**Subject: Spraying quadcopter for township crop protection**

Dear design office,

Our provincial plant-protection service is preparing a tender for a battery-driven, four-rotor crop-spraying drone. Township teams treat small paddies and terraces where tractors can't go. We expect to buy 300 a year. We want a sound mid-priced machine, and running costs count as much as the purchase price.

It must carry 10 litres (10 kg) of spray. Full take-off mass may not exceed 30 kg. With battery but no liquid it may weigh 20 kg, so that two people can lift it. Packed for carrying it must fit within 800 x 800 mm and 600 mm high. One person must make it ready in the field without tools.

The teams already own batteries and chargers, so our pack is fixed: 44.4 V, 16 Ah, 152 x 215 x 86 mm, about 4.2 kg. One pack must give 8 minutes in the air at full weight, with a fifth of the charge left. We need at least 3.5 L/min of spray over a strip at least 3 m wide, with the nozzles 1 m above the crop. The filler must be at least 70 mm wide, for pouring from cans.

It lands on stubble 80 mm high, sometimes at 3 g with a full tank. It works in its own spray mist and is hosed down every evening. Many of our products attack light metals.

Repairs are done in township workshops with hex keys and spanners, and a damaged arm must be replaceable there.

We assume a maker with the usual means of this trade: machining, sheet-metal work, printing, welding and an electronics bench, with suppliers for mouldings, castings, composites, extrusions, rubber, springs, surface treatment and circuit boards.

Regards,
Equipment Procurement, Provincial Plant Protection Service

# The design

## What a full tank asks of four rotors

I allow 17.0 kg for the craft with its battery, so it takes off at 27 kg. I size hover at 69 N per rotor, which carries 4 × 69 / 9.81 = 28.1 kg and leaves 1.1 kg for growth. Full thrust is 146 N per rotor: 584 N against 265 N of weight, or 2.2 to 1.

Endurance sets the propeller. At 787 mm I expect 78 A in hover, so 80% of 16 Ah lasts 9.8 minutes. The rotors stand 919 mm apart, which leaves 132 mm between discs.

The other loads are 130 N at an open arm's rotor (full thrust less the arm's weight) and 490 N from tank, battery and pump in a 3 g landing.

## Choices

| Question | Option | Result |
|---|---|---|
| Propeller | 610 mm | Current rises by 787/610 to 101 A: 7.6 min, too short |
| | **787 mm** | 9.8 min |
| Packing | Fixed arms, blades folded | 919 + 88 = 1,007 mm square, too wide |
| | Arms hanging down | Motor edge 348 + 44 mm below a joint at 441 mm: 49 mm off the ground, in the stubble |
| | **Arms swung level, all the same way round** | About 710 x 675 mm |
| Arm lock | Straight pin | 0.1 mm of play over the 44 mm from hinge to lock becomes 0.8 mm at the rotor |
| | Threaded sleeve over the joint | Must clear a knuckle 33 mm off axis: bore over 66 mm |
| | **Tapered bolt** | Draws the faces together and takes up wear |

## Arms that swing round the tank

Each arm is a 30 x 1.5 mm tube, hinged 302 mm from the middle on an upright pin beside it. It swings 131°, which brings the rotor from 650 mm to 321 mm from the centre. One degree more would leave 1.2 mm between a folded motor and the next arm's knob, and a few hundredths of a millimetre of wear at the hinge stop would use that up. At 131° the gap is 6 mm, which would take 0.17 mm of wear.

At the outer root clamp the moment is 130 N × 513 mm = 67 N m. Over a section modulus of 912 mm³ that is 73 MPa. The hose slot just inboard sees about the same. These are nominal stresses: the slot and screw holes need a fatigue test.

Hose and leads cross the fold in a spiral guard. Unfolding pushes 62 mm of them into the outer arm, where a three-turn coil of leads closes up and the hose runs on into a bight under the motor.

## A lock without slack

A tongue on the outer hinge half enters a gap in the inner half. Ten turns of a captive M4 screw push a bolt 7 mm, and its 1:3 cone wedges in the tongue's eye. The cone holds 0.45 mm of draw for play and wear. I estimate that 0.5 N m on the 24 mm knob keeps the faces shut at full thrust when greased, but about 1 N m when dry, so it must be checked how long the grease outlasts the hosing. A ball plunger clicks into the knob's flutes to keep it from walking out, which a vibration test must prove.

The lug bends under the bolt, so its root has a 2.3 mm radius. I estimate 255 MPa there, still to be tested.

## Direct drive

The winding gives 100 rpm/V, or 0.095 N m/A.

| Per rotor | Needed | Available |
|---|---|---|
| Hover, 2,700 rpm | 2.4 N m | 2.9 N m continuous |
| Full thrust, 3,900 rpm | 5.1 N m, 43 V | 5.2 N m, 44.4 V |

No reducer is needed. Two 6901 bearings carry the shaft. The upper one takes the 146 N of thrust against the stator carrier's lip, and a wave spring preloads the pair. Spray reaches the carrier and the bearing spacer, so both are anodised all over. A film 0.02 mm thick narrows the bearing seats by 0.02 mm, and they are bored that much wider. Balancing drills through the bell cap's film, so its holes are lacquered afterwards. Each motor's 80 A controller sits in the foot below it.

At full speed a blade pulls about 1.9 kN. Across its eye, 16 x 6.5 mm, that is 18 MPa on average. The peak at the eye's edge, with fatigue and creep in damp nylon, must be worked out and spin-tested before release.

## Tank, battery and legs

The tank hangs on four rods in the sockets that also hold the legs. A landing load therefore goes from tank to leg over 21 mm: 122 N × 21 mm = 2.6 N m per socket. The tank's weight doesn't hang on the centre plates, though the splayed legs still bend the arm stubs.

Each tank ear rests on a rubber washer at 122 N / 193 mm² = 0.6 MPa. The ears leave 2.5 mm of float round their sleeves, because a rotation-moulded tank shrinks unevenly.

The battery lies on a tray on the tank. It slides in from the front over two ramps, passes 4.8 mm under the hose manifold, drops 3 mm behind the ramps and is strapped down.

## Keeping spray in and water out

Liquid runs from strainer to pump, flow meter and manifold, then through 8 mm hose in each arm. A plastic elbow and liner take it through the drop tube, so it wets no aluminium. The pump needs 4 L/min × 3 bar = 20 W; 0.1 N m at 3,000 rpm gives 31 W.

The central electronics sit between the centre plates and under the canopy. Foam closes the rim, rubber collars close the arm notches, and rubber saddles keep the hose slots outside the bay. The battery plug's nose leaves 1.5 mm free at each end of its window, enough to let the evening's hosing in. A sponge-rubber seal on the inlet therefore presses on the canopy and closes round the nose, and a rubber cap takes the plug's place when it is out.

Each arm carries two 12 AWG leads and a signal lead from a central distribution board. The motor branches have no fuses, since a blown one would bring the craft down. The battery plug is the isolator. A shorted arm lead is left to the pack's fuse, so it must be checked on the teams' own packs that this clears the short before the lead burns.

## Pieces at 300 craft a year

| Pieces | Material | Process | What it asks of the shape |
|---|---|---|---|
| Tank | HDPE | Rotation moulding | 4 mm wall, blind insert sockets, floating mounts |
| Blades | PA6-GF30 | Injection moulding | One mould per hand; 1,200 of each |
| Tee halves | PA6-GF30 | Injection moulding | Identical halves with draft |
| Canopy | ABS | Vacuum forming | 3° draft, rounded edges |
| Centre plates | 7075-T6 | Laser cutting | Flat, 2.28 mm |
| Root clamps | 6061-T6 | Laser cutting, drilling | One profile for all 16 |
| Arm tubes | 6061-T6 | Turning, slotting | Seats for 30.05 mm bores |
| Hinge halves | 7075-T6 | Milling | Cutter radii in the corners |
| Lock bolt, guide, screw | 420 steel, phosphor bronze, 303 steel | Turning; bolt hardened and ground | Thread reliefs |
| Motor foot, carrier, bell cap | 6061-T6 | Milling, turning | Bearing seats in one chucking |
| Leg sockets | 6061-T6 | Own extrusion, milling | Constant section |
| Leg hoops, crossbars | 6061-T6 | Tube bending | 68 mm bend radius |
| Battery tray | 5052-H32 | Laser cutting, bending | Relief beside the lip |
| Fin, ramps, radar bracket, aerial clamps | PA12 | Powder printing | No tooling |
| Collars, saddles | EPDM | Die cutting; moulding | Flat where possible |

Stators, magnets, controllers, bearings, pump, meter, nozzles, radar, flight electronics, connectors and screws are bought.

## Build and repair

1. Stand the clamp bolts in the lower plate, add clamps and stubs, then close with the upper plate. The board goes in through its hatch.
2. Slide collars, leg sockets and inner hinges onto the stubs, and fit the locks.
3. Cross-screw the hangers into their sockets, bolt on the equipped tank, then fit the legs.
4. Build each arm with its motor, pin it on, draw its leads through plug first, and screw its guard's bush into the hinge.
5. Fit flight controller, canopy, propellers and battery.

To replace an arm, remove canopy and controller tray, unplug the leads and hose, undo the screw of the guard's bush and take out one hinge pin. Hex keys and a spanner do it. A guard bonded straight to the hinge would need glue in the workshop, so each arm brings its guard bonded in a bush of its own, and one M3 screw holds that bush in the hinge. The screw's tip ends 2 mm short of the guard and can't pinch the hose.

## Check against the brief

| Target | Verdict |
|---|---|
| 10 L | Tank room estimated at 12 L; to be tested by filling |
| 30 kg full, 20 kg without liquid | Not shown yet: 27 and 17.0 kg by allowance. Aluminium tubes and plates may use up the growth, to about 28.1 and 18.1 kg; the pieces' masses must be added up, and the craft is to be weighed |
| 800 x 800 x 600 mm packed | Met: about 710 x 675 x 540 mm |
| Ready without tools | Met; forty knob turns in all, time to be tested |
| Given battery | Met for size: 160 mm between tray walls for a 152 mm pack. The packs' leads must carry the craft's anti-spark plug; the buyer has yet to say which plug packs and chargers have now |
| 8 min, a fifth left | 9.8 min calculated; to be tested |
| 3.5 L/min | 4 L/min expected at 3 bar; to be tested |
| 3 m strip | 0.92 + 2 × 1 m × tan 55° = 3.8 m for 110° fans; to be tested |
| 70 mm filler | Met: 80 mm, reached with the arms open |
| 80 mm stubble | Met at rest: 94 mm under the pump. How far the legs give at 3 g is to be tested |
| 3 g landing | To be drop-tested |
| Mist and hosing | No aluminium outside the bay is bare, and the battery plug's window has a seal and a cap; all to be tested |
| Workshop repair | Hex keys and a spanner suffice, and nothing is glued; to be tested |
| 300 a year | Processes suit it |
| Mid price, low running costs | Not costed; both sums are due before the tender |

These weak spots stay open. Losing one rotor loses the craft, and the buyer, who wants four, must be asked about that risk. The flight controller must be set to stop the other three then, and always to hold the craft inside a programmed boundary; neither setting is in the model yet. The boundary's distance from people is still to be worked out from height and speed, and may leave field edges unsprayed, which is also a question for the buyer. Torque at full thrust has only 2% in hand, and a sagging battery won't reach 3,900 rpm. The thrust left at a fifth of the charge must be worked out, and a larger stator wound for more rpm/V fitted if that is too little for control.
The craft can't be released until the boundary's distance from people, the fuse check and the blade eye's strength are settled.

design.py (build123d, millimetres) builds the pieces and their assembly, and ends with product, the parts list, where each made piece names the folder of its shop programs. Its other words: bodies: what moves as one, the first standing still; joins: how the copies of a body hold; joints: a tree, each at 0 in the pose drawn; stops: copies that meet at the end of a range; couples: gears, screws, belts and cables; followers: pushed along until they touch; cables: drawn only; order: each copy with the way it comes from, and how far; show: about six seconds of the product at work; beside: lies by the product; carries: the load of its use; yearly: how many are made in a year; spec: the ratings, loads, sizes and flows of such a product; drives: what moves each axis; tools: tool points with their payload; balances: it walks, flies, swims or balances. Part 1 of 5:

FILE: design.py
"""Folding 10-litre crop-spraying quadcopter, folded for carrying, with its transmitter beside it."""

import functools
import math
from typing import NamedTuple

from build123d import *


BASE = (Align.CENTER, Align.CENTER, Align.MIN)
TOP = (Align.CENTER, Align.CENTER, Align.MAX)
UP, DOWN = (0, 0, 1), (0, 0, -1)
PITCH = {3: 0.5, 4: 0.7, 5: 0.8, 6: 1, 8: 1.25, 10: 1.5, 14: 1.5}  # M14 is fine
CLEAR = {3: 3.4, 4: 4.5, 5: 5.5}


class Bore(NamedTuple):
    """A hole that enters at `at` and runs along `along`. A blind one ends in the drill's point; `lead` is a chamfer at its mouth."""

    at: tuple
    along: tuple
    d: float
    depth: float
    tap: bool = False
    blind: bool = False
    ream: bool = False
    lead: float = 0


def polar(r, angle, t=0):
    """The point r out along a bearing, and t to its left."""
    c, s = math.cos(math.radians(angle)), math.sin(math.radians(angle))
    return r * c - t * s, r * s + t * c


# ---------------------------------------------------------------- Layout
ARM_Z = 441
ROTOR_R = 650
FOLD_R = 302
ARMS = (315, 45, 135, 225)  # front right, rear right, rear left, front left
HANDS = (-1, 1, -1, 1)  # 1 turns anticlockwise from above
DIAGONALS = (45, 135, 225, 315)
FOLD = 131
HUB_TURNS = (87, 87, 87, 89.5)
TOE_IN = 3.5
TUBE_D, TUBE_WALL = 30, 1.5
SEAT_D = 30.05  # what slides onto an arm tube

# ---------------------------------------------------------------- Canopy
RIM_Z = 406
CANOPY_W, CANOPY_L, NOSE_W, SHOULDER_Y = 134, 188, 44, 85  # half sizes at the rim
CANOPY_WALL, CANOPY_DRAFT, CANOPY_EDGE = 2, 3, 4
ROOF_H, ROOF_R = 113, 380
SPINE_H, SPINE_R, SPINE_SLOPE = 125, 345, 36
SPINE = ((-195, 17), (-140, 24), (-80, 31), (-20, 37), (40, 41), (95, 38), (145, 32), (195, 25))  # y, half width of its back
ARM_NOTCH_W = 32
WINDOW_W, WINDOW_H, WINDOW_R, WINDOW_Z = 30, 12, 3, 46
LAMP_D, LAMP_H, LAMP_Y = 24, 8, -183
LAMP_NOTCH_W, LAMP_NOTCH_H = 26, 12.5
FIN_FROM, FIN_PEAK_Y, FIN_TO, FIN_H = 78, 133, 149, 133
FIN_FOOT, FIN_TOP, FIN_GLUE = 14, 7, 0.2
SEALING_WASHER, WASHER_SQUEEZED = (9, 4.2, 1.2), 1
WALL_SKEW = math.degrees(math.atan2(CANOPY_W - NOSE_W, CANOPY_L - SHOULDER_Y))
WALL_FACING = dict(zip(DIAGONALS, (WALL_SKEW, 180 - WALL_SKEW, 180 + WALL_SKEW, -WALL_SKEW)))
WALL_OUT = polar(CANOPY_W, -WALL_SKEW, SHOULDER_Y)[0]  # from the middle to a diagonal wall, at the rim
WALL_R = (WALL_OUT - (ARM_Z - RIM_Z) * math.tan(math.radians(CANOPY_DRAFT))) / math.cos(math.radians(45 - WALL_SKEW))  # where an arm's axis leaves it
COLLAR_D, COLLAR_BORE, COLLAR_T, COLLAR_SQUEEZE = 46, 29, 8, 0.8
COLLAR_TONGUE = (38, 25)  # reaches past the lower plate's seal

# ---------------------------------------------------------------- Centre frame
PLATE_T, PLATE_GAP, PLATE_INSET = 2.28, 42, 5
DECK_Z, ROOF_Z = ARM_Z - PLATE_GAP / 2, ARM_Z + PLATE_GAP / 2
CLAMP_W, CLAMP_T, CLAMP_GAP, CLAMP_BOLT = 48, 7.94, 1, 19.5
CLAMP_R = (82, 137)
STUB_FROM, STUB_SEAL_D, STUB_SEAL_T, STUB_PIN = 75, 28.6, 5, (3, 8)
BRACKET_BAR, BRACKET_L, BRACKET_Y = 12.7, 24, 35
BRACKET_Z = DECK_Z + BRACKET_BAR / 2
BRACKET_X = CANOPY_W - CANOPY_WALL - (BRACKET_Z - RIM_Z) * math.tan(math.radians(CANOPY_DRAFT))
BRACKET_SCREWS = (-20, -13)
HOSE_SLOT_W, HOSE_SLOT_L = 12, 34
GROMMET_WALL, GROMMET_LIP = 1, 1.5
STUB_SLOT_R, ARM_SLOT_X = sum(CLAMP_R) / 2, 226
HOSE_SEAL, HOSE_SEAL_WALL, HOSE_SEAL_SQUEEZE = (44, 22, 11.5), 3, 1
CABLE_HOLE_D, LEAD_D, CABLE_X, CABLE_Y, CABLE_PAIR = 12, 3, 106, 112, 18
ROOF_CABLE_HOLES = ((-CABLE_X, 0), (CABLE_X, 0), (-CABLE_PAIR, -CABLE_Y), (CABLE_PAIR, -CABLE_Y), (-CABLE_PAIR, CABLE_Y))
DECK_CABLE_HOLES = (*ROOF_CABLE_HOLES, (CABLE_PAIR, CABLE_Y))
DECK_WINDOW_W, DECK_WINDOW_L, DECK_WINDOW_Y = 18, 46, 58
SEAL_W, SEAL_T, SEAL_TAB = 3.1, 2.5, (2, 30)
BOARD_R, BOARD_T, BOARD_LIFT = 52, 2, 10
HATCH_R, STANDOFF_L, STANDOFF_STUD, CONTROLLER_TRAY_T = 56, 30, 6, 2.5
BOARD_SCREWS = [polar(48, a + 22.5) for a in (0, 90, 180, 270)]
BOARD_Z = DECK_Z + BOARD_LIFT
CONTROLLER_TRAY_Z = BOARD_Z + BOARD_T + STANDOFF_L
XT60_W, XT60_H, XT60_L, XT60_PINS, XT60_WALL = 15.5, 8, 16, 7.2, 0.9  # AMASS XT60
BATTERY_PADS, LEAD_HOLE = ((-7.5, -42), (7.5, -42)), 4.4
XT60_PIN_R, XT60_HOLE = BOARD_R - XT60_L + 1, 2.7
AUX_SOCKETS = {"pump": (0, 43), "power module": (-43, 0)}
SIGNAL_R, HARNESS_AT, HEADER_H, SIGNAL_UP = 26, (43, 0), 7, 7
POWER_LEAD_D, POWER_LEAD_UP = 4, BOARD_Z + BOARD_T + XT60_H / 2 - ARM_Z
STUB_LEADS = [*((s * XT60_PINS / 2, POWER_LEAD_UP, POWER_LEAD_D) for s in (1, -1)), (0, SIGNAL_UP, LEAD_D)]
HOSE_D, SUCTION_D, HOSE_SOCKET = 8, 12, 14
MANIFOLD_D, MANIFOLD_H, MANIFOLD_DROP, MANIFOLD_PORT, MANIFOLD_SCREWS = 40, 17, 9, 32, ((0, -14), (0, 14))
INLET_W, INLET_L, INLET_H, INLET_Y, INLET_PINS = 36, 26, 20, -182, 14
PLUG_NOSE, PLUG_H, PLUG_PIN_D, INLET_MOUTH, PIN_RECESS = (27, 10.6, 17), 26, 8, 12, 2
WINDOW_SQUEEZE, NOSE_GRIP, INLET_CAP = 0.5, 0.8, (INLET_W, 16, 4)
INLET_SCREWS = [(x, INLET_Y + 18) for x in (-14, 14)]
LAMP_TAIL_Y = -164
LAMP_SCREWS = [(x, LAMP_TAIL_Y) for x in (-5, 5)]
CONTROLLER, POWER_MODULE, RECEIVER = (48, 72, 16), (36, 54, 14), (30, 52, 12)
POWER_MODULE_AT, RECEIVER_AT, PAD_T = (-78, 0), (78, 0), 3
PAD = (28, 48)

# ---------------------------------------------------------------- Arm hinge: x along the arm from the joint face, y to the lock's side
SLEEVE_D, SLEEVE_L, TUBE_STOP, WAY_D = 36, 50, 18, 22
HINGE_BUSH, WAY_FLARE = (20.4, 17.5), 1.5  # bore and length, and the bell mouth at each joint face
BUSH_SCREW_X = 12  # a screw from above holds the inner bush, which comes and goes with the arm's guard
# Hose and leads cross the fold in a spiral guard, which is bonded in the inner half's bush and slides in the outer one's. Unfolding pushes it 62 further into the outer arm:
# there the leads' coil closes from 159 to 89 long and swells from 17 to 23 across, and the hose runs on through its slot into the bight under the motor
LOOM_D, LOOM_FROM, LOOM_TO = 16, -17, 25
LOOM_HOSE_Z, LOOM_POWER, LOOM_SIGNAL_Z = -2.8, (3.3, 2.9), 5.4
COIL_FROM, COIL_TO, COIL_EASE, COIL_R, COIL_TURNS, COIL_SPREAD = 46, 205, 3, 6.5, 3, 45
PINCH_W, PINCH_L, PINCH_DROP, PINCH_X, PINCH_Z = 14, 14, 28, 43, -23
SLIT_W, SAW_D, SAW_X, SAW_Z = 1.5, 50, 44, -36
BLEND_R = 5.8
TUBE_SCREW_X = 32
PIN_Y, PIN_D, PIN_L, KNUCKLE_R, KNUCKLE_H, KNUCKLE_BACK = -27, 6, 25, 6, 23, 10
KNUCKLE_MID, KNUCKLE_FLOOR, KNUCKLE_PLAY, KNUCKLE_LEAD = 13, -20, 0.02, 0.3
PIVOT_BUSH_D, PIVOT_BUSH_L, PIVOT_FLANGE_T = 8, 7, 1
FORK_GAP = KNUCKLE_MID + 2 * PIVOT_FLANGE_T + KNUCKLE_PLAY
FORK_BORES = [Bore((0, PIN_Y, KNUCKLE_H / 2), DOWN, PIN_D + 0.02, KNUCKLE_H, ream=True, lead=KNUCKLE_LEAD)]
KNUCKLE_BORES = [Bore((0, PIN_Y, KNUCKLE_MID / 2), DOWN, PIVOT_BUSH_D, KNUCKLE_MID + 1, ream=True, lead=KNUCKLE_LEAD)]
DISC_SPRING, DISCS, DISC_STACK_H = (12, 6.2, 0.6), 4, 2.5  # DIN 2093
HEEL = (KNUCKLE_FLOOR - PIN_Y) / -math.cos(math.radians(FOLD))  # meets the fork's floor when the arm is folded
# The lock: a tongue on the outer half swings into a gap in the inner half's lug. A captive thumb screw drives a keyed bolt, whose 1:3 cone wedges against the far side of the
# tongue's eye and draws the joint faces together. The bolt doesn't turn, so the fingers work against a small thread only. Greased (friction 0.1), 0.2 N m on the knob
# keeps the faces shut in hover (0.63 kN at the cone) and 0.5 N m at full thrust (1.54 kN); dry (0.15), hover takes 0.4. Past that the wedge holds without slack
LOCK_X, LUG_H, LUG_L, LUG_Y = -9, 20, 28, 32
GAP_LOW, GAP_HIGH, GAP_L = 14, 22.2, 16.6
GAP_ROOT = 2.286  # a stock bull-nose cutter's radius, where the lug bends under the bolt
TONGUE_H, TONGUE_T, TONGUE_Y = 14, 5, 19.2
GUIDE_D, BOLT_PLAY, BOLT_L = 8, 0.03, 15
KEY_BALL, KEY_PLAY, KEY_Z, KEY_DIMPLE = 2, 0.1, 13, 0.55  # half in the bolt, half in a groove along its guide
CONE_D, CONE_TAPER, CONE_Y = 5.6, 1 / 3, 15  # its tip, when locked
CONE_RESERVE, CONE_POCKET_D, CONE_POCKET_Y = 2.7, 7, 12  # it can go this much deeper, into a pocket in the gap's floor
EYE_DRAW = CONE_RESERVE * CONE_TAPER / 2  # 0.45: play and machining take up to 0.17 of it, and the rest is left for wear
EYE_X, EYE_TOP_D, EYE_LOW_D = LOCK_X + EYE_DRAW, *(CONE_D + 2 * EYE_DRAW + (y - CONE_Y) * CONE_TAPER for y in (TONGUE_Y, TONGUE_Y - TONGUE_T))
LOCK_M, LOCK_TURNS, LOCK_L, LOCK_RELIEF = 4, 10, 14.5, (3, 1.3)  # a left-hand thread, so that turning the knob clockwise locks
LOCK_TRAVEL, LOCK_END_PLAY = LOCK_TURNS * PITCH[LOCK_M], 0.2
LOCK_COLLAR_D, LOCK_COLLAR_T, JOURNAL_D, JOURNAL_PLAY, JOURNAL_L, STEM_D = 7.8, 1.5, 6, 0.1, 1.5, 5
LOCK_INSERT_M, LOCK_INSERT_RELIEF, LOCK_FLANGE_D, LOCK_FLANGE_T, LOCK_HEX = 14, (11.8, 2.65), 17, 1, 12
GUIDE_LOW, BOLT_BACK = GAP_HIGH - LUG_Y, CONE_Y + BOLT_L + LOCK_TRAVEL - LUG_Y  # from the lug's face; the undone bolt stops at the screw's collar
GUIDE_TOP = BOLT_BACK + LOCK_COLLAR_T
LOCK_INSERT_TOP = GUIDE_TOP + JOURNAL_L
KEYWAY_TOP = BOLT_BACK - BOLT_L + KEY_Z + KEY_BALL / 2 + LOCK_END_PLAY
BOLT_BORES = [Bore(((GUIDE_D - BOLT_PLAY) / 2, 0, KEY_Z), (-1, 0, 0), KEY_BALL + KEY_PLAY, KEY_DIMPLE, blind=True)]
KNOB_D, KNOB_L, KNOB_LOW, KNOB_EDGE, KNOB_HOLLOW_D, KNOB_PRESS = 24, 10.5, 1.5, 0.8, 14.5, 0.03  # its face stays 6 from the next arm's folded motor
KNOB_DISH_D, KNOB_DISH_DEPTH = 9, 0.5
KNOB_HOLLOW = LOCK_INSERT_TOP + LOCK_END_PLAY - KNOB_LOW
FLUTES, FLUTE_D, FLUTE_DEPTH = 12, 4.8, 1.2
FLUTE_R = (KNOB_D + FLUTE_D) / 2 - FLUTE_DEPTH
# A post beside the knob carries a ball plunger that clicks into the flutes
POST_X, POST_Y, POST_H = -21.5, 41.5, 10
PLUNGER_M, PLUNGER_L, PLUNGER_BALL, PLUNGER_STROKE, PLUNGER_Y, PLUNGER_GAP = 4, 9, 2.5, 0.8, 38, 0.2
PLUNGER_X = LOCK_X - KNOB_D / 2 - PLUNGER_GAP
POST_BORES = [Bore((-LUG_L, PLUNGER_Y, 0), (1, 0, 0), PLUNGER_M, POST_X + LUG_L, True)]

# ---------------------------------------------------------------- Legs
LEG_D, LEG_WALL, LEG_BEND = 15.875, 1.5, 68
SOCKET_R, SOCKET_OD, SOCKET_W = 198, 36, 22
SOCKET_IN, SOCKET_OUT, SOCKET_DROP = -27, 26, 65
SOCKET_BLOCK, SOCKET_WAIST, SOCKET_EAR_X, SOCKET_EAR_Z = 33, 11, 17, -51
SOCKET_PINCH = ((-17, -25), (17, -25), (-16.6, -46), (12.5, -58))
SOCKET_SAW_D = 80
LEG_DEPTH, LEG_BORE, SOCKET_LEAD = 32, 16, 0.5
HANGER_X, HANGER_D, HANGER_DEPTH, HANGER_TIP = -21, 7.938, 26, (2, 1.2)  # its coned head seats in the bore's point
HANGER_GROOVE, HANGER_GROOVE_W, HANGER_SPARE = 4.6, 6, 0.7  # a rod that stands up to 1.7 short of its seat still takes its screw
KNEE_Z, SKID_X, SKID_Y = 352, 230, 294
SLEEVE_OD, SLEEVE_LONG, SLEEVE_Y = 26, 28, 111
LEG_XY = polar(SOCKET_R, 45)[0]
LEG_TOP = ARM_Z - SOCKET_DROP + LEG_DEPTH
HOOP = [(LEG_XY, -LEG_XY, LEG_TOP), (LEG_XY, -LEG_XY, KNEE_Z), (SKID_X, -SKID_Y, SLEEVE_OD / 2), (SKID_X, SKID_Y, SLEEVE_OD / 2), (LEG_XY, LEG_XY, KNEE_Z), (LEG_XY, LEG_XY, LEG_TOP)]
TEE_Z, TEE_D, TEE_L, TEE_BRANCH, TEE_GAP = 149, 23, 50, 38, 0.8
TEE_SCREW, TEE_BOSS_D, TEE_BOSS_H, TEE_WEB = 15.5, 7, 6.5, 3
TEE_WINDOW = (5, 13, 21)  # width, length, place
BAR_END, BAR_KNEE = 9, 70
LEG_WAY = (Vector(HOOP[2]) - Vector(HOOP[1])).normalized()
TEE_AT = Vector(HOOP[1]) + LEG_WAY * ((TEE_Z - KNEE_Z) / LEG_WAY.Z)
BAR_WAY = (LEG_WAY * LEG_WAY.X - Vector(1, 0, 0)).normalized()
CROSSBAR = [(s * p.X, p.Y, p.Z) for s, r in ((1, BAR_END), (1, BAR_KNEE), (-1, BAR_KNEE), (-1, BAR_END)) for p in [TEE_AT + BAR_WAY * r]]
AERIAL_R, AERIAL_T, AERIAL_D, AERIAL_H = 242, -45, 23, 75
AERIAL_RING_D, AERIAL_RING_W, SHELF_Z, SHELF_T = 42, 16, -14, 6
AERIAL_LUG_W, AERIAL_LUG_DROP, AERIAL_SCREW_Z = 17, 30, -25

# ---------------------------------------------------------------- Motor: z from the arm's axis, x outward
MOTOR_D = 88
FOOT_LOW, FOOT_TOP, FOOT_CEILING = -17, 6, 1
NECK_D, NECK_END, NECK_ROOT, NECK_DEPTH, NECK_ROUND, NECK_BLEND = 39, -102, -48, 40, 10, 7.5
EAR_W, EAR_H, EAR_TO, WAIST_W, WAIST_FROM, WAIST_BLEND = 27, 12, -78, 22, -60, 10
EAR_SCREWS = [(x, y) for x in (-96, -86) for y in (-23, 23)]
WAIST_GROOVE_W, WAIST_GROOVE_DEPTH, WAIST_GROOVE_TO, WAIST_GROOVE_SAW = 2.5, 1.5, -53, 25
EAR_SPOT_D, NECK_SLIT_TO, NECK_SAW_D, NECK_SCREW_X = 6.4, -77, 80, -72
WIRE_WAY_D, WIRE_WAY_Z, WIRE_BUSH = 18.5, -5.5, (17.2, 19)  # passes an XT60 plug
BAY_D, BAY_LOBE_D, BAY_BLEND, COVER_SCREW_R, COVER_THREAD = 82, 8, 5, 39, 7  # controller's bay
PHASE_HOLE_D, PHASE_SEAL_D, PHASE_HOLE_X, PHASE_LEAD_D = 9, 9.8, 32, 2.6
PHASE_LEADS = [polar(1.8, a) for a in (0, 120, 240)]
PHASE_PLUG_AT, PHASE_PLUG, PHASE_SOCKET_L, PHASE_WALL, PHASE_PITCH = (-5, 9), (20.5, 9, 8), 12, 0.9, 6.5  # AMASS MR60: where its halves meet, and their sizes
PHASE_LOOP_Y, PHASE_LOOP_PITCH = -28, 2.7  # the leads' loop, 65 to 90 long, lets the plug hang 45 below the open bay
DRAIN_D, DRAINS = 4, [polar(37.5, a) for a in (0, 90, 270)]
COVER_T, COVER_Z = 3.04, -20.04
NAV_LAMP_X, NAV_LAMP_D, NAV_LAMP_HOLE = -34, 16, 10
CARRIER_D, CARRIER_FOOT_D, CARRIER_LOW, CARRIER_TOP, CARRIER_PCD = 48, 52, 4.5, 36.5, 36
BEARING = (12, 24, 6)  # 6901
BEARING_INNER_D, BEARING_LIP_D, BEARING_TOP = 15.8, 21, 34.5
STATOR_D, STATOR_LOW, STATOR_H, SLOTS, POLES = 81, 13, 20, 36, 42
YOKE_D, TOOTH_W, SHOE_T, COIL_W, COIL_END = 58, 2.6, 1.4, 4.9, 3
MAGNET_ID, MAGNET_W = 81.8, 5
RING_ID, RING_LOW, RING_TOP = 85, 7, 39
CAP_TOP, CAP_T, CAP_SPIGOT, CAP_RIM_ID, CAP_HUB_D, CAP_HUB_LOW, CAP_CHAMFER = 46, 3, 4, 81, 32, 38, 2
SHAFT_SEAT_D, SHAFT_FLANGE_D, SHAFT_FLANGE_T, SHAFT_PILOT_D, SHAFT_PILOT_H = 15, 34, 4, 10, 3
SHAFT_LOW, SHAFT_TAP, END_WASHER = 5.3, 10, (15, 5.3, 1.2)
BEARING_BOND, BEARING_FLOAT = 0.02, 0.5  # the upper outer ring is bonded; the lower one slides, clear of the foot
PRELOAD_SPRING, PRELOAD_GAP, PRELOAD_WAVES = (23.6, 19.6, 0.3), 1.5, 3
SPACER_D, INNER_SPACER_D, INNER_SPACER_BORE = 23.812, 14.287, 12.1
BEARING_LOW = CARRIER_LOW + BEARING_FLOAT
INNER_SPACER_L = BEARING_TOP - BEARING_LOW - 2 * BEARING[2]
SPACER_L = INNER_SPACER_L - PRELOAD_GAP
ESC_T, ESC_TERMINAL_X = 4, -20
PROP_PCD = 23  # propeller face: four M4 on 23
HUB_Z = CAP_TOP + SHAFT_FLANGE_T
HUB_D, HUB_T, HUB_W, HUB_STEP, HUB_SEAT, HUB_COUNTERBORE = 34, 12, 22, 7, 8, 7.5
PIVOT_X, BUSH_D, BUSH_BORE, ROOT_D, ROOT_T, THRUST_D, THRUST_T = 36, 12, 5.1, 28, 6.5, 20, 1
WAVE_WASHER, WAVE_GAP, WAVE_PRESS, BOLT_HOLE = (19, 12.4, 0.3), 0.7, 0.2, 5.2
STRAP_T, STRAP_W, STRAP_WINDOW, STRAP_WINDOW_X = 2.28, 20, (13, 10, 3), (-18, 0, 18)
BLADE_Z = HUB_Z + HUB_T + WAVE_GAP + THRUST_T + ROOT_T / 2
STRAP_Z = BLADE_Z + ROOT_T / 2 + THRUST_T
ROOT_L, BLADE_EDGE, EDGE_CROWN, GATE_FLAT = 13, 0.9, 0.35, 0.3
CAMBER, CAMBER_RUN = 0.038, 48  # share of the chord, and the length in which it grows from the root
BLADE_SWING = ([-2, 212], [-1.5, 231])  # from its partner round to the hub, or to the strap
# Along the chord: its share, and the shares of thickness and camber there.
AEROFOIL = ((0, 0, 0), (0.04, 0.45, 0.19), (0.14, 0.83, 0.58), (0.33, 1, 0.97), (0.58, 0.82, 0.91), (0.8, 0.46, 0.56), (1, 0, 0))
# Blade stations: distance from the pivot, leading edge y and z, trailing edge y and z, thickness, thickness of the edges.
# The sections' centroids lie level with the root, so the pull of 1.9 kN at full speed doesn't bend the shank.
ROOT_STATION = (ROOT_L, ROOT_D / 2 - EDGE_CROWN, 0, EDGE_CROWN - ROOT_D / 2, 0, ROOT_T, ROOT_T)
BLADE_SHANK = (ROOT_STATION, (21, 14, 0.7, -15.2, -0.8, 6.4, 5.2), (30, 15, 2.2, -20, -3.8, 6, 3.4), (45, 18.5, 5.4, -31, -10, 5.2, 1.6), (60, 20.5, 7.5, -41, -15, 4.5, BLADE_EDGE))
BLADE_SPAN = (BLADE_SHANK[-1], *((*s, BLADE_EDGE) for s in ((100, 21.5, 6, -39, -12.2, 4.2), (150, 20.5, 4.4, -34, -8.6, 3.8), (210, 18.5, 3.3, -29, -5.9, 3.3), (270, 16, 2.6, -24, -4, 2.7), (333, 13, 2.2, -18, -2.2, 2.2))))
BLADE_TIP = (BLADE_SPAN[-1], *((*s, BLADE_EDGE) for s in ((341, 12.5, 2.9, -17, -1.2, 2.1), (349, 11.5, 5.6, -14.5, 2.2, 2), (357.5, 9.5, 10.5, -9, 8.2, 1.9))))

# ---------------------------------------------------------------- Nozzle
FLANGE_D, FLANGE_T, FLANGE_PCD, FLANGE_BOSS_D, FLANGE_H = 36, 3, 28, 18, 28
DROP_D, DROP_WALL, DROP_L, DROP_SEAT, DROP_BORE = 14.287, 1.5, 99, 13, 14.5
FLANGE_PORT_Z, FLANGE_SLOT_W, FLANGE_WAY_D = -9, 10.5, 8.5
BARB_D, BARB_L, BARB_REACH, BARB_BORE, BARB_PLAY = 10, 10, 21, 4, 0.1
BARB_LOW = FLANGE_PORT_Z - BARB_D / 2
LINER_BORE, LINER_SEAT = 6, 12
NOZZLE_Z, NOZZLE_TURN = -113, 140
DROP_LOW = COVER_Z - FLANGE_H + DROP_SEAT - DROP_L
NOZZLE_SEAT = NOZZLE_Z - DROP_LOW
LINER_L = COVER_Z + BARB_LOW - DROP_LOW + LINER_SEAT
NOZZLE_BODY = ((8, 0), (9.5, -22), (9.5, -42), (10.5, -43), (10.5, -72), (8, -73), (8, -84))
VALVE_Z, VALVE_D, VALVE_REACH = -55, 29, 27
NOZZLE_EYE_X, NOZZLE_EYE_Z, NOZZLE_EYE_D = -12, -34, 10
NOZZLE_CAP_Z, NOZZLE_CAP_D, NOZZLE_CAP_H, NOZZLE_WINGS = -75, 26, 26, 32

# ---------------------------------------------------------------- Tank
# Levels of each block before its edges are grown round: z, half width, front y, rear y, front and rear corner cuts.
TANK = ((163, 72, -139, 163, 17, 23), (193, 111, -167, 203, 27, 57), (252, 115, -171, 222, 29, 62), (293, 102, -169, 220, 22, 54))
TANK_BELT = ((229, 108, -137, 141, 10, 10), (252, 139.5, -152, 156, 16, 18), (262, 139, -151.5, 155.5, 16, 18))
TANK_CHANNEL = ((259, 40, -200, -176, 2, 6), (268, 40.5, -200, -172, 2, 9), (310, 42, -200, -170, 2, 11))
TANK_TOWER = ((205, 46, 150, 200, 10, 14), (252, 54, 150, 316, 10, 24), (380, 51, 205, 312, 14, 24))
TOWER_FOOT = ((290, 72, 150, 219.5, 22, 24), (314, 46, 180, 219.5, 10, 4))
TANK_WALL, TANK_EDGE, MELT_FILL = 4, 7, 1.4
TANK_LOW, TANK_PARTING, TANK_TOP = TANK[0][0] - TANK_EDGE, TANK[2][0], TANK[-1][0] + TANK_EDGE
LEDGE_Z = TANK_BELT[-1][0] + TANK_EDGE - 1  # the hangers' seats lie just under the belt's top
FILLER_Y, FILLER_Z, FILLER_TILT = 258, 350, 15  # behind the canopy and leaning away from it
FILLER_SEAT = Pos(0, FILLER_Y, FILLER_Z) * Rot(-FILLER_TILT, 0, 0)
FILLER_D, FILLER_H, FILLER_BORE, FILLER_SPIGOT = 88, 24, 80, 86
OUTLET_D, OUTLET_H, OUTLET_BORE, OUTLET_SPIGOT, OUTLET_SPOUT, OUTLET_REACH = 40, 16, 19, 25, 15, 24
OUTLET_Y, ELBOW_FLANGE_T, ELBOW_D = -60, 2.5, 18
GASKET_T, GASKET_FREE, NECK_FLANGE_T, OUTLET_TURN = 1.6, 2, 3, -12
# The tank is through-bolted at four ears, each a moulded tunnel through the hollow belt, 15 from its wall. A sleeve of 7 leaves 2.5 of float all round, where 1% of shrinkage
# moves an ear by 1.8. The ear rests on a rubber washer: 122 N in a 3 g landing press it with 0.6 MPa
TANK_EAR_T, TUNNEL_D, TUNNEL_DRAFT = 22, 12, 2
TANK_EAR_Z = LEDGE_Z - TANK_EAR_T
SCALLOP_X, SCALLOP_FLAT, SCALLOP_FLANK, SCALLOP_ROUND = 112, 8, 40, 3  # room for the washers and the key
HANGER_WASHER, HANGER_SLEEVE, TANK_MOUNT = (20, 5.3, 1.5), (7, 5.2, 25), (20, 7, 3.6)
INSERT_D, INSERT_L, INSERT_FLANGE_D, INSERT_FLANGE_T, INSERT_FLOOR = 9.6, 10.5, 12, 2, -9.5  # the socket is 0.4 under the insert's knurl
INSERT_ROOM = 3.5  # the socket's rounded end takes the melt that the insert pushes ahead
TIE_Z, TIE_OFFSET, TIE_BAND = 320, 5.5, (1, 3.6)
TRAY_W, TRAY_FRONT, TRAY_REAR, TRAY_T, TRAY_BEND = 82, -175, 100, 1.9, 1.9
TRAY_WALL = ((TRAY_FRONT, 18), (-150, 22), (35, 22), (85, 55), (TRAY_REAR, 55))  # y, height
TRAY_Z = TANK_TOP + INSERT_FLANGE_T
TRAY_SCREW_X, TRAY_SCREW_Y, TRAY_HOLE, TRAY_WASHER = 55, (-160, 88), 8.5, (15, 5.3, 2)  # 1.75 of float, where 1% of shrinkage moves an insert by 1.4
TRAY_SCREWS = [(x, y) for x in (-TRAY_SCREW_X, TRAY_SCREW_X) for y in TRAY_SCREW_Y]
BATTERY, BATTERY_FRONT, BATTERY_ROUND = (152, 215, 86), -140, 8
GUARD_L, GUARD_T = 38, 2
LIP_W, LIP_H, LIP_RELIEF, LIP_PLAY, LIP_PAD = 80, 22, 3, 0.5, (76, 6, 2)
LIP_Y = BATTERY_FRONT + BATTERY[1] + LIP_PLAY + LIP_PAD[2]  # its inner face
CUSHION, CUSHION_X = (16, 200, 3), 66
RAMP_W, RAMP_STOP, RAMP_CREST, RAMP_NOSE, RAMP_ROUND, RAMP_WELL = 46, 3, 18, 1.5, 1.2, 19  # riding on the ramps, the pack passes 4.8 under the manifold
RAMP_Y, RAMP_H = BATTERY_FRONT - LIP_PLAY, CUSHION[2] + RAMP_STOP
RAMP_PEG_D, RAMP_PEG_L, RAMP_PEG_PLAY, RAMP_PEGS = 5, 1.6, 0.3, ((-14, -6), (14, -6))
TRAY_TOP = TRAY_Z + TRAY_T
BATTERY_Z = TRAY_TOP + CUSHION[2]
STRAPPED_H = BATTERY_Z + BATTERY[2] - TRAY_Z
BELT_W, BELT_T, BELT_Y, BELT_WINDOW = 25, 1.5, (-75, 10), (30, 9)
HANDLE_Z, HANDLE_H, HANDLE_BULGE = 30, 22, 30
PLUG_AT = (17, -151)
FRONT_LEAN = math.degrees(math.atan2(TANK[1][2] - TANK[2][2], TANK[2][0] - TANK[1][0]))
RADAR_Z, RADAR, RADAR_TILT = 205, (68, 68, 14), 22
RADAR_FOOT, RADAR_SCREW_X, RADAR_SCREW_UP, RADAR_HOLES = (92, 70, 3), 40, 12, 20
RADAR_LIFT, RADAR_GLAND, RADAR_FOOT_HOLE = 17, 24, 6.6
PUMP_X, PUMP_Y, PUMP_FEET, PUMP_DROP, PUMP_D = 30, 100, (56, 50), 27, 44
MOUNT_FREE, PUMP_SLEEVE, PUMP_FOOT_HOLE = 3.6, (7, 5.2, 6), 8
MOUNT_T, PUMP_HEAD, PUMP_BELL_Y, PUMP_PORT_X, PUMP_FITTING = 3, 8, 36, 12, 18
METER_AT, METER_SCREWS, METER_BRACKET_T = (70, -118), ((28, -131), (28, -105)), 3.04
METER_BRACKET_HOLE = 6.6  # floats over the tank's inserts
METER_FLANGE, METER_PORT_Z, METER_PORT = (50, 22, 4), 11, (22, 17.5)
METER_LEAD_X = 12  # beside the inlet
METER_HOLES = [(METER_AT[0] + x, METER_AT[1]) for x in (-21, 21)]

# ---------------------------------------------------------------- Transmitter
RADIO_AT, RADIO_TURN, RADIO, RADIO_SLOPE = (-349, -48), -2, (176, 182, 60), 12
STICK_X, STICK_Y, GIMBAL_D = 46, 22, 46
PHONE, PHONE_GLASS, PHONE_AT, PHONE_TILT = (156, 77, 7), (122, 68, 1), (0, 45, 144), 18
RADIO_SCREEN, RADIO_BUTTONS = (80, 48, -40), ((-52, -22), (52, -22), (0, 8))
RADIO_DISPLAY, RADIO_TOGGLES = (62, 34, 1), ((-54, 56), (-36, 58), (54, 56))
PHONE_BUTTON_D, PHONE_EARPIECE, PHONE_MARGIN_X = 11, (12, 1.6), 69
RADIO_AERIAL_H, RADIO_AERIAL_LEAN, RADIO_AERIALS = 137, 29, ((-47, 69), (50, 68))

# ---------------------------------------------------------------- Holes that pieces, screws and programs share
CLAMP_BOLTS = [polar(r, a, t) for a in ARMS for r in CLAMP_R for t in (-CLAMP_BOLT, CLAMP_BOLT)]
BRACKETS = [(sx, sy * BRACKET_Y) for sx in (1, -1) for sy in (-1, 1)]
BRACKET_FEET = [(sx * (BRACKET_X + x), y) for sx, y in BRACKETS for x in BRACKET_SCREWS]
LOWER_HOLES = [*CLAMP_BOLTS, *BRACKET_FEET, *BOARD_SCREWS, *MANIFOLD_SCREWS, *LAMP_SCREWS]
UPPER_HOLES = [*CLAMP_BOLTS, *INLET_SCREWS]
WALL_IN = [(-sx * math.cos(math.radians(CANOPY_DRAFT)), 0, -math.sin(math.radians(CANOPY_DRAFT))) for sx, _ in BRACKETS]
CANOPY_BORES = [Bore(tuple(Vector(sx * BRACKET_X, y, BRACKET_Z - RIM_Z) - Vector(way) * CANOPY_WALL), way, CLEAR[4], CANOPY_WALL) for (sx, y), way in zip(BRACKETS, WALL_IN)]
BRACKET_BORES = [Bore((0, 0, 0), WALL_IN[0], 4, 7, True, True), *(Bore((x, 0, -BRACKET_BAR / 2), UP, 3, BRACKET_BAR, True) for x in BRACKET_SCREWS)]
CLAMP_BORES = [Bore((x, PLATE_GAP / 2, CLAMP_T / 2), (0, -1, 0), CLEAR[3], PLATE_GAP / 2) for x in (-CLAMP_BOLT, CLAMP_BOLT)]
CLAMP_BORES += [Bore((0, PLATE_GAP / 2, CLAMP_T / 2), (0, -1, 0), STUB_PIN[0] - 0.02, (PLATE_GAP - TUBE_D) / 2 + 0.5, ream=True)]
STUB_TO, ARM_TO = FOLD_R - TUBE_STOP, ROTOR_R - FOLD_R + NECK_END + NECK_DEPTH
STUB_BORES = [Bore((CLAMP_R[0], 0, -TUBE_D / 2), UP, 3.1, 3), Bore((SOCKET_R, 0, TUBE_D / 2), DOWN, 3.1, 3), *(Bore((FOLD_R - TUBE_SCREW_X, s * TUBE_D / 2, 0), (0, -s, 0), 3.1, 3) for s in (1, -1))]
ARM_BORES = [Bore((ROTOR_R - FOLD_R + NECK_SCREW_X, 0, TUBE_D / 2), DOWN, 3.1, 3), *(Bore((TUBE_SCREW_X, s * TUBE_D / 2, 0), (0, -s, 0), 3.1, 3) for s in (1, -1))]
SOCKET_BORES = [
    Bore((0, 0, -SOCKET_DROP), UP, LEG_BORE, LEG_DEPTH, blind=True, lead=SOCKET_LEAD), Bore((HANGER_X, 0, -SOCKET_DROP), UP, 8, HANGER_DEPTH, blind=True, lead=SOCKET_LEAD),
    Bore((0, 0, SOCKET_OD / 2), DOWN, 3, 4, True),
    *(Bore((x, SOCKET_W / 2, z), (0, -1, 0), *hole) for hole in ((4, SOCKET_W, True), (CLEAR[4], SOCKET_W / 2 - 0.5)) for x, z in SOCKET_PINCH),
]
COVER_SCREWS = [polar(COVER_SCREW_R, a) for a in DIAGONALS]
CARRIER_SCREWS = [polar(CARRIER_PCD / 2, a) for a in DIAGONALS]
FLANGE_SCREWS = [polar(FLANGE_PCD / 2, a) for a in DIAGONALS]
PROP_SCREWS = [polar(PROP_PCD / 2, a) for a in DIAGONALS]
CARRIER_BORES = [Bore((x, y, CARRIER_LOW), UP, 4, 9, True, True) for x, y in CARRIER_SCREWS]
CAP_BORES = [Bore((x, y, CAP_TOP), DOWN, 4, CAP_TOP - CAP_HUB_LOW, True) for x, y in PROP_SCREWS]
BALANCE_BORES = [Bore((*polar(34, a), CAP_TOP), DOWN, 3, 0.4, blind=True) for a in (0, 90, 180, 270)]  # deepened as needed to balance the bell, then lacquered
SHAFT_BORES = [Bore((x, y, HUB_Z), DOWN, CLEAR[4], SHAFT_FLANGE_T) for x, y in PROP_SCREWS]
COVER_BORES = [Bore((x, y, COVER_T), DOWN, 3, COVER_T, True) for x, y in FLANGE_SCREWS]
METER_BORES = [Bore((x, y, METER_BRACKET_T), DOWN, 3, METER_BRACKET_T, True) for x, y in METER_HOLES]
RADAR_SEAT = Pos(0, TANK[1][2] - (RADAR_Z - TANK[1][0]) * math.tan(math.radians(FRONT_LEAN)), RADAR_Z) * Rot(90 + FRONT_LEAN, 0, 0) * Pos(0, 0, TANK_EDGE)
RADAR_PAD = Pos(0, 0, RADAR_LIFT) * Rot(-RADAR_TILT, 0, 0)
PUMP_SCREWS = [(PUMP_X + sx * PUMP_FEET[0] / 2, PUMP_Y + sy * PUMP_FEET[1] / 2) for sx in (-1, 1) for sy in (-1, 1)]
HANGER_FEET = [polar(SOCKET_R + HANGER_X, a) for a in ARMS]
INSERT_BORES = [
    *(Bore((x, y, TANK_TOP), DOWN, INSERT_D, INSERT_L) for x, y in TRAY_SCREWS),
    *(Bore((x, y, TANK_LOW), UP, INSERT_D, INSERT_L) for x, y in (*PUMP_SCREWS, *METER_SCREWS)),
    *(Bore(tuple((RADAR_SEAT * Pos(x, RADAR_SCREW_UP)).position), tuple(-Plane(RADAR_SEAT).z_dir), INSERT_D, INSERT_L) for x in (-RADAR_SCREW_X, RADAR_SCREW_X)),
]
OUTLET_HOLE = Bore((0, OUTLET_Y, TANK_LOW), UP, OUTLET_SPIGOT, 6)
FILLER_HOLE = Bore(tuple(FILLER_SEAT.position), tuple(-Plane(FILLER_SEAT).z_dir), FILLER_SPIGOT, TANK_WALL + 0.5)
HANGER_LOW, HANGER_THREAD = LEDGE_Z + HANGER_WASHER[2], 13
SLEEVE_LOW = LEDGE_Z - HANGER_SLEEVE[2]
HANGER_L = ARM_Z - SOCKET_DROP + HANGER_DEPTH + HANGER_TIP[1] - HANGER_LOW
HANGER_GROOVE_Z = ARM_Z + SOCKET_PINCH[2][1] + HANGER_SPARE - HANGER_LOW


# ================================================================ Features
def aim(at, way):
    """The place at `at` whose z points along `way`."""
    return Plane(at, z_dir=way).location


def drill(*bores):
    """Cuts the holes in the part that is being built. A blind thread's core hole goes three pitches further."""
    for b in bores:
        with Locations(aim(b.at, b.along)):
            Cylinder(b.d / 2, b.depth, align=BASE, mode=Mode.SUBTRACT)
            if b.lead:
                Cone(b.d / 2 + b.lead, b.d / 2, b.lead, align=BASE, mode=Mode.SUBTRACT)
            if b.blind:
                d, depth = (b.d - PITCH[b.d], b.depth + 3 * PITCH[b.d]) if b.tap else (b.d, b.depth)
                Cylinder(d / 2, depth, align=BASE, mode=Mode.SUBTRACT)
                with Locations((0, 0, depth)):
                    Cone(d / 2, 0, 0.3 * d, align=BASE, mode=Mode.SUBTRACT)


def turned(points):
    """The half section through (radius, z) points, to be revolved about z."""
    with BuildSketch(Plane.XZ) as half:
        Polygon(*points, align=None)
    return half.sketch


def corners(sketch, near):
    """The corners of a sketch for which near(x, y) holds."""
    return [v for v in sketch.vertices() if near(v.X, v.Y)]


@functools.cache
def ring(outside, inside, height):
    """A plain ring on z = 0: washers, bushes and gaskets."""
    with BuildPart() as part:
        with BuildSketch():
            Circle(outside / 2)
            Circle(inside / 2, mode=Mode.SUBTRACT)
        extrude(amount=height)
    return part.part


# ================================================================ Canopy
def body_plan(inset, radius):
    """The canopy's eight-sided plan at its rim, drawn in by `inset`."""
    quarter = ((NOSE_W, -CANOPY_L), (CANOPY_W, -SHOULDER_Y), (CANOPY_W, SHOULDER_Y), (NOSE_W, CANOPY_L))
    with BuildSketch() as plan:
        Polygon(*quarter, *((-x, -y) for x, y in quarter), align=None)
        if inset:
            offset(amount=-inset, kind=Kind.INTERSECTION)
        if radius:
            fillet(plan.vertices(), radius)
    return plan.sketch


def spine_height(y, wall=0):
    return SPINE_H - SPINE_R + math.sqrt((SPINE_R - wall) ** 2 - y * y)


@functools.cache
def canopy_body(wall):
    """The canopy as one solid, `wall` inside its skin: drafted walls, an arched roof and a raised spine."""
    rise = math.tan(math.radians(SPINE_SLOPE))
    with BuildPart() as roof:
        with Locations((0, 0, ROOF_H - ROOF_R)):
            Cylinder(ROOF_R - wall, 2 * CANOPY_W + 20, rotation=(0, 90, 0))
        for y, half in SPINE:
            top, half = spine_height(y, wall), half - wall * math.tan(math.radians(SPINE_SLOPE / 2))
            with BuildSketch(Plane.XZ.offset(-y)):
                Polygon((-half - 24 / rise, top - 24), (half + 24 / rise, top - 24), (half, top), (-half, top), align=None)
        loft()
    with BuildPart() as body:
        extrude(body_plan(wall, 0), SPINE_H + 5, taper=CANOPY_DRAFT)
        fillet([e for e in body.edges() if e.bounding_box().size.Z > SPINE_H], 2 * CANOPY_EDGE - wall)
        add(roof.part, mode=Mode.INTERSECT)
        fillet([e for e in body.edges() if e.bounding_box().min.Z > WINDOW_Z], CANOPY_EDGE - wall)
    return body.part


def wall_plane(arm, r, z, lean):
    """A plane along the diagonal wall of that arm, through the arm's axis at r; its normal rises by `lean`."""
    lean, facing = math.radians(lean), WALL_FACING[arm]
    return Plane((*polar(r, arm), z), x_dir=(*polar(1, facing + 90), 0), z_dir=(*polar(math.cos(lean), facing), math.sin(lean)))


def notch_planes():
    """A plane in each diagonal wall, round the arm. It is parallel to the opposite wall, on which the canopy lies to be trimmed."""
    return [wall_plane(a, WALL_R - CANOPY_WALL / 2, ARM_Z - RIM_Z, -CANOPY_DRAFT) for a in DIAGONALS]


def arm_notch():
    with BuildSketch() as notch:
        Circle(ARM_NOTCH_W / 2)
        Rectangle(ARM_NOTCH_W, ARM_Z - RIM_Z + 5, align=(Align.CENTER, Align.MAX))
    return notch.sketch


def nose_openings():
    """The battery plug's window and the status lamp's notch, seen from ahead."""
    with BuildSketch() as openings:
        RectangleRounded(LAMP_NOTCH_W, 2 * LAMP_NOTCH_H, WINDOW_R)
        with Locations((0, WINDOW_Z)):
            RectangleRounded(WINDOW_W, WINDOW_H, WINDOW_R)
    return openings.sketch


def make_canopy():
    with BuildPart() as canopy:
        add(canopy_body(0))
        add(canopy_body(CANOPY_WALL), mode=Mode.SUBTRACT)
        for plane in notch_planes():
            extrude(plane * arm_notch(), 8, both=True, mode=Mode.SUBTRACT)
        extrude(Plane.XZ.offset(CANOPY_L) * nose_openings(), 8, both=True, mode=Mode.SUBTRACT)
        drill(*(b._replace(at=tuple(Vector(b.at) - Vector(b.along)), depth=b.depth + 2) for b in CANOPY_BORES))
    return canopy.part


def make_fin():
    with BuildPart() as fin:
        with BuildSketch(Plane.YZ) as side:
            Polygon((FIN_FROM - 12, spine_height(FIN_FROM) - 4), (FIN_TO + 3, spine_height(FIN_TO) - 8), (FIN_PEAK_Y + 2, FIN_H + 1), align=None)
            fillet(side.vertices().sort_by(Axis.Y)[-1], 2)
        extrude(amount=FIN_FOOT, both=True)
        with BuildSketch(Plane.XZ):
            Polygon((-FIN_FOOT / 2 - 1, FIN_H - 50), (FIN_FOOT / 2 + 1, FIN_H - 50), (FIN_TOP / 2, FIN_H + 1), (-FIN_TOP / 2, FIN_H + 1), align=None)
        extrude(amount=-CANOPY_L, mode=Mode.INTERSECT)
        with Locations((0, 0, SPINE_H - SPINE_R)):
            Cylinder(SPINE_R + FIN_GLUE, 40, rotation=(0, 90, 0), mode=Mode.SUBTRACT)
    return fin.part


def make_arm_collar():
    """Stretched onto the stub, it presses on the canopy's wall round the notch, and its tongue on the lower plate's seal."""
    with BuildPart() as collar:
        with BuildSketch() as face:
            Circle(COLLAR_D / 2)
            Rectangle(*COLLAR_TONGUE, align=(Align.CENTER, Align.MAX))
            fillet(corners(face, lambda x, y: y < -COLLAR_D / 2), 3)
            Circle(COLLAR_BORE / 2, mode=Mode.SUBTRACT)
        extrude(amount=COLLAR_T)
    return collar.part


def make_canopy_seal():
    """Foam round the lower plate's edge, with a tab in each notch; the canopy's wall and the collars squeeze it by a good quarter"""
    with BuildPart() as seal:
        with BuildSketch():
            add(body_plan(PLATE_INSET - SEAL_W, 5 + SEAL_W))
            for arm, facing in WALL_FACING.items():
                with Locations(polar(WALL_OUT - PLATE_INSET + SEAL_W, facing, WALL_R * math.sin(math.radians(arm - facing)))):
                    Rectangle(2 * SEAL_TAB[0], SEAL_TAB[1], rotation=facing)
            add(body_plan(PLATE_INSET, 5), mode=Mode.SUBTRACT)
        extrude(amount=SEAL_T)
    return seal.part


def make_hose_seal():
    """A saddle of 40 Shore A between the lower plate and a stub, round both hose slots: the hose stays outside the electronics' bay"""
    long, wide, high = HOSE_SEAL
    with BuildPart() as seal:
        with BuildSketch():
            RectangleRounded(long, wide, 8)
            RectangleRounded(long - 2 * HOSE_SEAL_WALL, wide - 2 * HOSE_SEAL_WALL, 8 - HOSE_SEAL_WALL, mode=Mode.SUBTRACT)
        extrude(amount=high)
        with Locations((0, 0, PLATE_GAP / 2)):
            Cylinder(TUBE_D / 2 - HOSE_SEAL_SQUEEZE, 2 * long, rotation=(0, 90, 0), mode=Mode.SUBTRACT)
    return seal.part


# ================================================================ Tank
def rounded_block(levels, radius, top=None):
    """An eight-sided block through the levels, cut off at the plane `top`, and grown all round by `radius`."""
    with BuildPart() as block:
        ConvexPolyhedron([(s * x, y, z) for z, w, front, rear, a, b in levels for s in (1, -1) for x, y in ((w - a, front), (w, front + a), (w, rear - b), (w - b, rear))], align=None)
        if top:
            split(bisect_by=top, keep=Keep.BOTTOM)
        offset(amount=radius)
    return block.part


def insert_boss(wall):
    """An insert's blind socket, or what the melt lays round its pin"""
    with BuildPart() as boss:
        Cylinder(INSERT_D / 2 + wall, INSERT_L + INSERT_ROOM + wall, align=BASE)
        fillet(boss.edges().sort_by(Axis.Z)[-1], INSERT_ROOM + wall)
        if wall:  # the melt fills the corner at its root
            Cone(INSERT_D / 2 + 2 * wall + MELT_FILL, INSERT_D / 2, 2 * wall + MELT_FILL, align=BASE)
    return boss.part


def scallops(low, high, wall):
    """A groove down the tank's side at each hanger, between two heights"""
    half, long = SCALLOP_FLANK + SCALLOP_ROUND, SCALLOP_FLAT / 2 + SCALLOP_FLANK
    levels = [(z, half, -long, long, SCALLOP_FLANK, SCALLOP_FLANK) for z in (low + SCALLOP_ROUND, high - SCALLOP_ROUND)]
    return [Pos(math.copysign(SCALLOP_X + SCALLOP_ROUND + half, x), y) * rounded_block(levels, SCALLOP_ROUND + wall) for x, y in HANGER_FEET]


def tunnel(wall):
    """The two pins that meet at the parting in each ear, or what the melt lays round them"""
    low, high = TANK_EAR_Z - 1, LEDGE_Z + 1
    flank = [(TUNNEL_D / 2 + wall + abs(z - TANK_PARTING) * math.tan(math.radians(TUNNEL_DRAFT)), z) for z in (low, TANK_PARTING, high)]
    with BuildPart() as pins:
        revolve(turned([(0, low), *flank, (0, high)]), Axis.Z)
    return pins.part


@functools.cache
def tank_body(wall):
    """The closed moulding, `wall` inside its skin: a faceted sump, a belt whose ears take the hangers, a channel down its front and the filler's tower behind."""
    with BuildPart() as tank:
        add(rounded_block(TANK, TANK_EDGE - wall))
        add(rounded_block(TANK_BELT, TANK_EDGE - wall))
        add(scallops(TANK_LOW, TANK_EAR_Z, wall), mode=Mode.SUBTRACT)
        add(scallops(LEDGE_Z, TANK_TOP, wall), mode=Mode.SUBTRACT)
        add(rounded_block(TANK_TOWER, TANK_EDGE - wall, Plane(FILLER_SEAT).offset(-TANK_EDGE)))
        add(rounded_block(TOWER_FOOT, TANK_EDGE - wall))
        add(rounded_block(TANK_CHANNEL, TANK_EDGE + wall), mode=Mode.SUBTRACT)
        with Locations(*(aim(b.at, b.along) for b in INSERT_BORES)):
            add(insert_boss(wall), mode=Mode.SUBTRACT)
        with Locations(*HANGER_FEET):
            add(tunnel(wall), mode=Mode.SUBTRACT)
    return tank.part

def make_tank():
    with BuildPart() as tank:
        add(tank_body(0))
        add(tank_body(TANK_WALL), mode=Mode.SUBTRACT)
        drill(FILLER_HOLE, OUTLET_HOLE)
    return tank.part


def tray_side():
    """The outline of the tray's walls: low in front, rising behind."""
    with BuildSketch() as side:
        Polygon((TRAY_FRONT, 0), (TRAY_REAR, 0), *TRAY_WALL[::-1], align=None)
        fillet(corners(side, lambda y, z: z > 0), 5)
    return side.sketch


def tray_openings():
    """Screw holes, the holes for the ramps' pegs, and lightening windows"""
    with BuildSketch() as openings:
        with Locations(*TRAY_SCREWS):
            Circle(TRAY_HOLE / 2)
        with Locations((-TRAY_SCREW_X, RAMP_Y), (TRAY_SCREW_X, RAMP_Y)):
            with Locations(*RAMP_PEGS):
                Circle((RAMP_PEG_D + RAMP_PEG_PLAY) / 2)
        with Locations((0, -80), (0, 15)):
            RectangleRounded(110, 80, 10)
    return openings.sketch


def tray_notches():
    """The floor is cut back between the ramps, and behind, where the lip is bent up."""
    with BuildSketch() as notches:
        with Locations((0, RAMP_Y)):
            Rectangle(2 * TRAY_SCREW_X - RAMP_W, 50, align=(Align.CENTER, Align.MAX))
        with Locations((0, LIP_Y - TRAY_BEND - LIP_RELIEF)):
            Rectangle(LIP_W + 2 * LIP_RELIEF, 50, align=(Align.CENTER, Align.MIN))
    return notches.sketch


def make_battery_tray():
    """A channel, with a window through each bend for each strap. The pack slides in over the ramps, stops at the lip, drops behind the ramps and is strapped down."""
    with BuildPart() as tray:
        with BuildSketch(Plane.XZ.offset(-TRAY_REAR)):
            with Locations((0, TRAY_W)):
                RectangleRounded(2 * TRAY_W, 2 * TRAY_W, TRAY_BEND + TRAY_T)
                RectangleRounded(2 * (TRAY_W - TRAY_T), 2 * (TRAY_W - TRAY_T), TRAY_BEND, mode=Mode.SUBTRACT)
        extrude(amount=TRAY_REAR - TRAY_FRONT)
        extrude(Plane.YZ * tray_side(), TRAY_W + 1, both=True, mode=Mode.INTERSECT)
        extrude(tray_notches(), TRAY_T, dir=UP, mode=Mode.SUBTRACT)
        with BuildSketch(Plane.YZ):
            with Locations((0, TRAY_W)):
                RectangleRounded(2 * (LIP_Y + TRAY_T), 2 * TRAY_W, TRAY_BEND + TRAY_T)
                RectangleRounded(2 * LIP_Y, 2 * (TRAY_W - TRAY_T), TRAY_BEND, mode=Mode.SUBTRACT)
            Rectangle(TRAY_REAR, LIP_H, align=(Align.MIN, Align.MIN), mode=Mode.INTERSECT)
        extrude(amount=LIP_W / 2, both=True)
        extrude(tray_openings(), TRAY_T, dir=UP, mode=Mode.SUBTRACT)
        with Locations(*((s * (BATTERY[0] / 2 + 10), y) for s in (1, -1) for y in BELT_Y)):
            Box(20, *BELT_WINDOW, align=BASE, mode=Mode.SUBTRACT)
    return tray.part


def make_battery_ramp():
    """Carries the sliding pack over the tray's edge and screw. Its back, at y = 0, is the front stop for the pack's corner guard; two pegs take that push."""
    nose = TRAY_FRONT - RAMP_Y
    with BuildPart() as ramp:
        with BuildSketch(Plane.YZ) as side:
            Polygon((nose, 0), (0, 0), (0, RAMP_H), (-RAMP_CREST, RAMP_H), (nose, RAMP_NOSE), align=None)
            fillet(corners(side, lambda y, z: z > 0), RAMP_ROUND)
        extrude(amount=RAMP_W / 2, both=True)
        drill(Bore((0, TRAY_SCREW_Y[0] - RAMP_Y, 0), UP, RAMP_WELL, RAMP_H))
        with Locations(*RAMP_PEGS):
            Cylinder(RAMP_PEG_D / 2, RAMP_PEG_L, align=TOP)
    return ramp.part


def rubber_strip(wide, long, thick):
    with BuildPart() as strip:
        with BuildSketch():
            RectangleRounded(wide, long, 2)
        extrude(amount=thick)
    return strip.part


def make_battery_cushion():
    """Keeps the pack off the tray's floor"""
    return rubber_strip(*CUSHION)


def make_lip_pad():
    """Keeps the pack's soft end off the tray's lip"""
    return rubber_strip(*LIP_PAD)


def make_radar_bracket():
    """A hollow wedge that tips the radar upward."""
    w, h, t = RADAR_FOOT
    with BuildPart() as bracket:
        with BuildSketch():
            RectangleRounded(w, h, 4)
        extrude(amount=t)
        Box(RADAR[0] - 2, h - 4, 40, align=BASE)
        split(bisect_by=Plane(RADAR_PAD), keep=Keep.BOTTOM)
        with BuildPart(mode=Mode.SUBTRACT):
            Box(RADAR[0] - 2 - 2 * t, h - 4 - 2 * t, 40, align=BASE)
            split(bisect_by=Plane(RADAR_PAD).offset(-t), keep=Keep.BOTTOM)
        drill(*(Bore((x, RADAR_SCREW_UP, 0), UP, RADAR_FOOT_HOLE, t) for x in (-RADAR_SCREW_X, RADAR_SCREW_X)))
        drill(*(Bore(tuple((RADAR_PAD * Pos(x, 0)).position), tuple(-Plane(RADAR_PAD).z_dir), CLEAR[3], t) for x in (-RADAR_HOLES, RADAR_HOLES)))
    return bracket.part


def meter_bracket_plan():
    (x, front), (_, rear) = METER_SCREWS
    with BuildSketch() as plan:
        with Locations((x - 9, (front + rear) / 2)):
            Rectangle(20, rear - front + 18, align=(Align.MIN, Align.CENTER))
            Rectangle(METER_AT[0] + METER_FLANGE[0] / 2 + 2 - x + 9, METER_FLANGE[1], align=(Align.MIN, Align.CENTER))
        fillet(plan.vertices(), 3)
        with Locations(*METER_SCREWS):
            Circle(METER_BRACKET_HOLE / 2, mode=Mode.SUBTRACT)
    return plan.sketch


def make_meter_bracket():
    with BuildPart() as bracket:
        extrude(meter_bracket_plan(), METER_BRACKET_T)
        drill(*METER_BORES)
    return bracket.part


def hanger_outline():
    """From the foot at z = 0, past the groove, to the head."""
    r, g, low, high = HANGER_D / 2, HANGER_GROOVE / 2, HANGER_GROOVE_Z - HANGER_GROOVE_W / 2, HANGER_GROOVE_Z + HANGER_GROOVE_W / 2
    return [(r, 0), (r, low), (g, low), (g, high), (r, high), (r, HANGER_L - HANGER_TIP[1]), (r - HANGER_TIP[0], HANGER_L)]


def make_tank_hanger():
    with BuildPart() as hanger:
        revolve(turned([(0, 0), *hanger_outline(), (0, HANGER_L)]), Axis.Z)
        drill(Bore((0, 0, 0), UP, 5, HANGER_THREAD, True, True))
    return hanger.part


# ================================================================ Centre frame
def octagon(r):
    return [polar(r / math.cos(math.pi / 8), 22.5 + 45 * k) for k in range(8)]


def hatch_plan():
    """The upper plate's opening, which the board comes out through."""
    with BuildSketch() as plan:
        Polygon(*octagon(HATCH_R), align=None)
        fillet(plan.vertices(), 4)
        with Locations((0, -DECK_WINDOW_Y), (0, DECK_WINDOW_Y)):
            RectangleRounded(DECK_WINDOW_L, DECK_WINDOW_W, 4)
    return plan.sketch
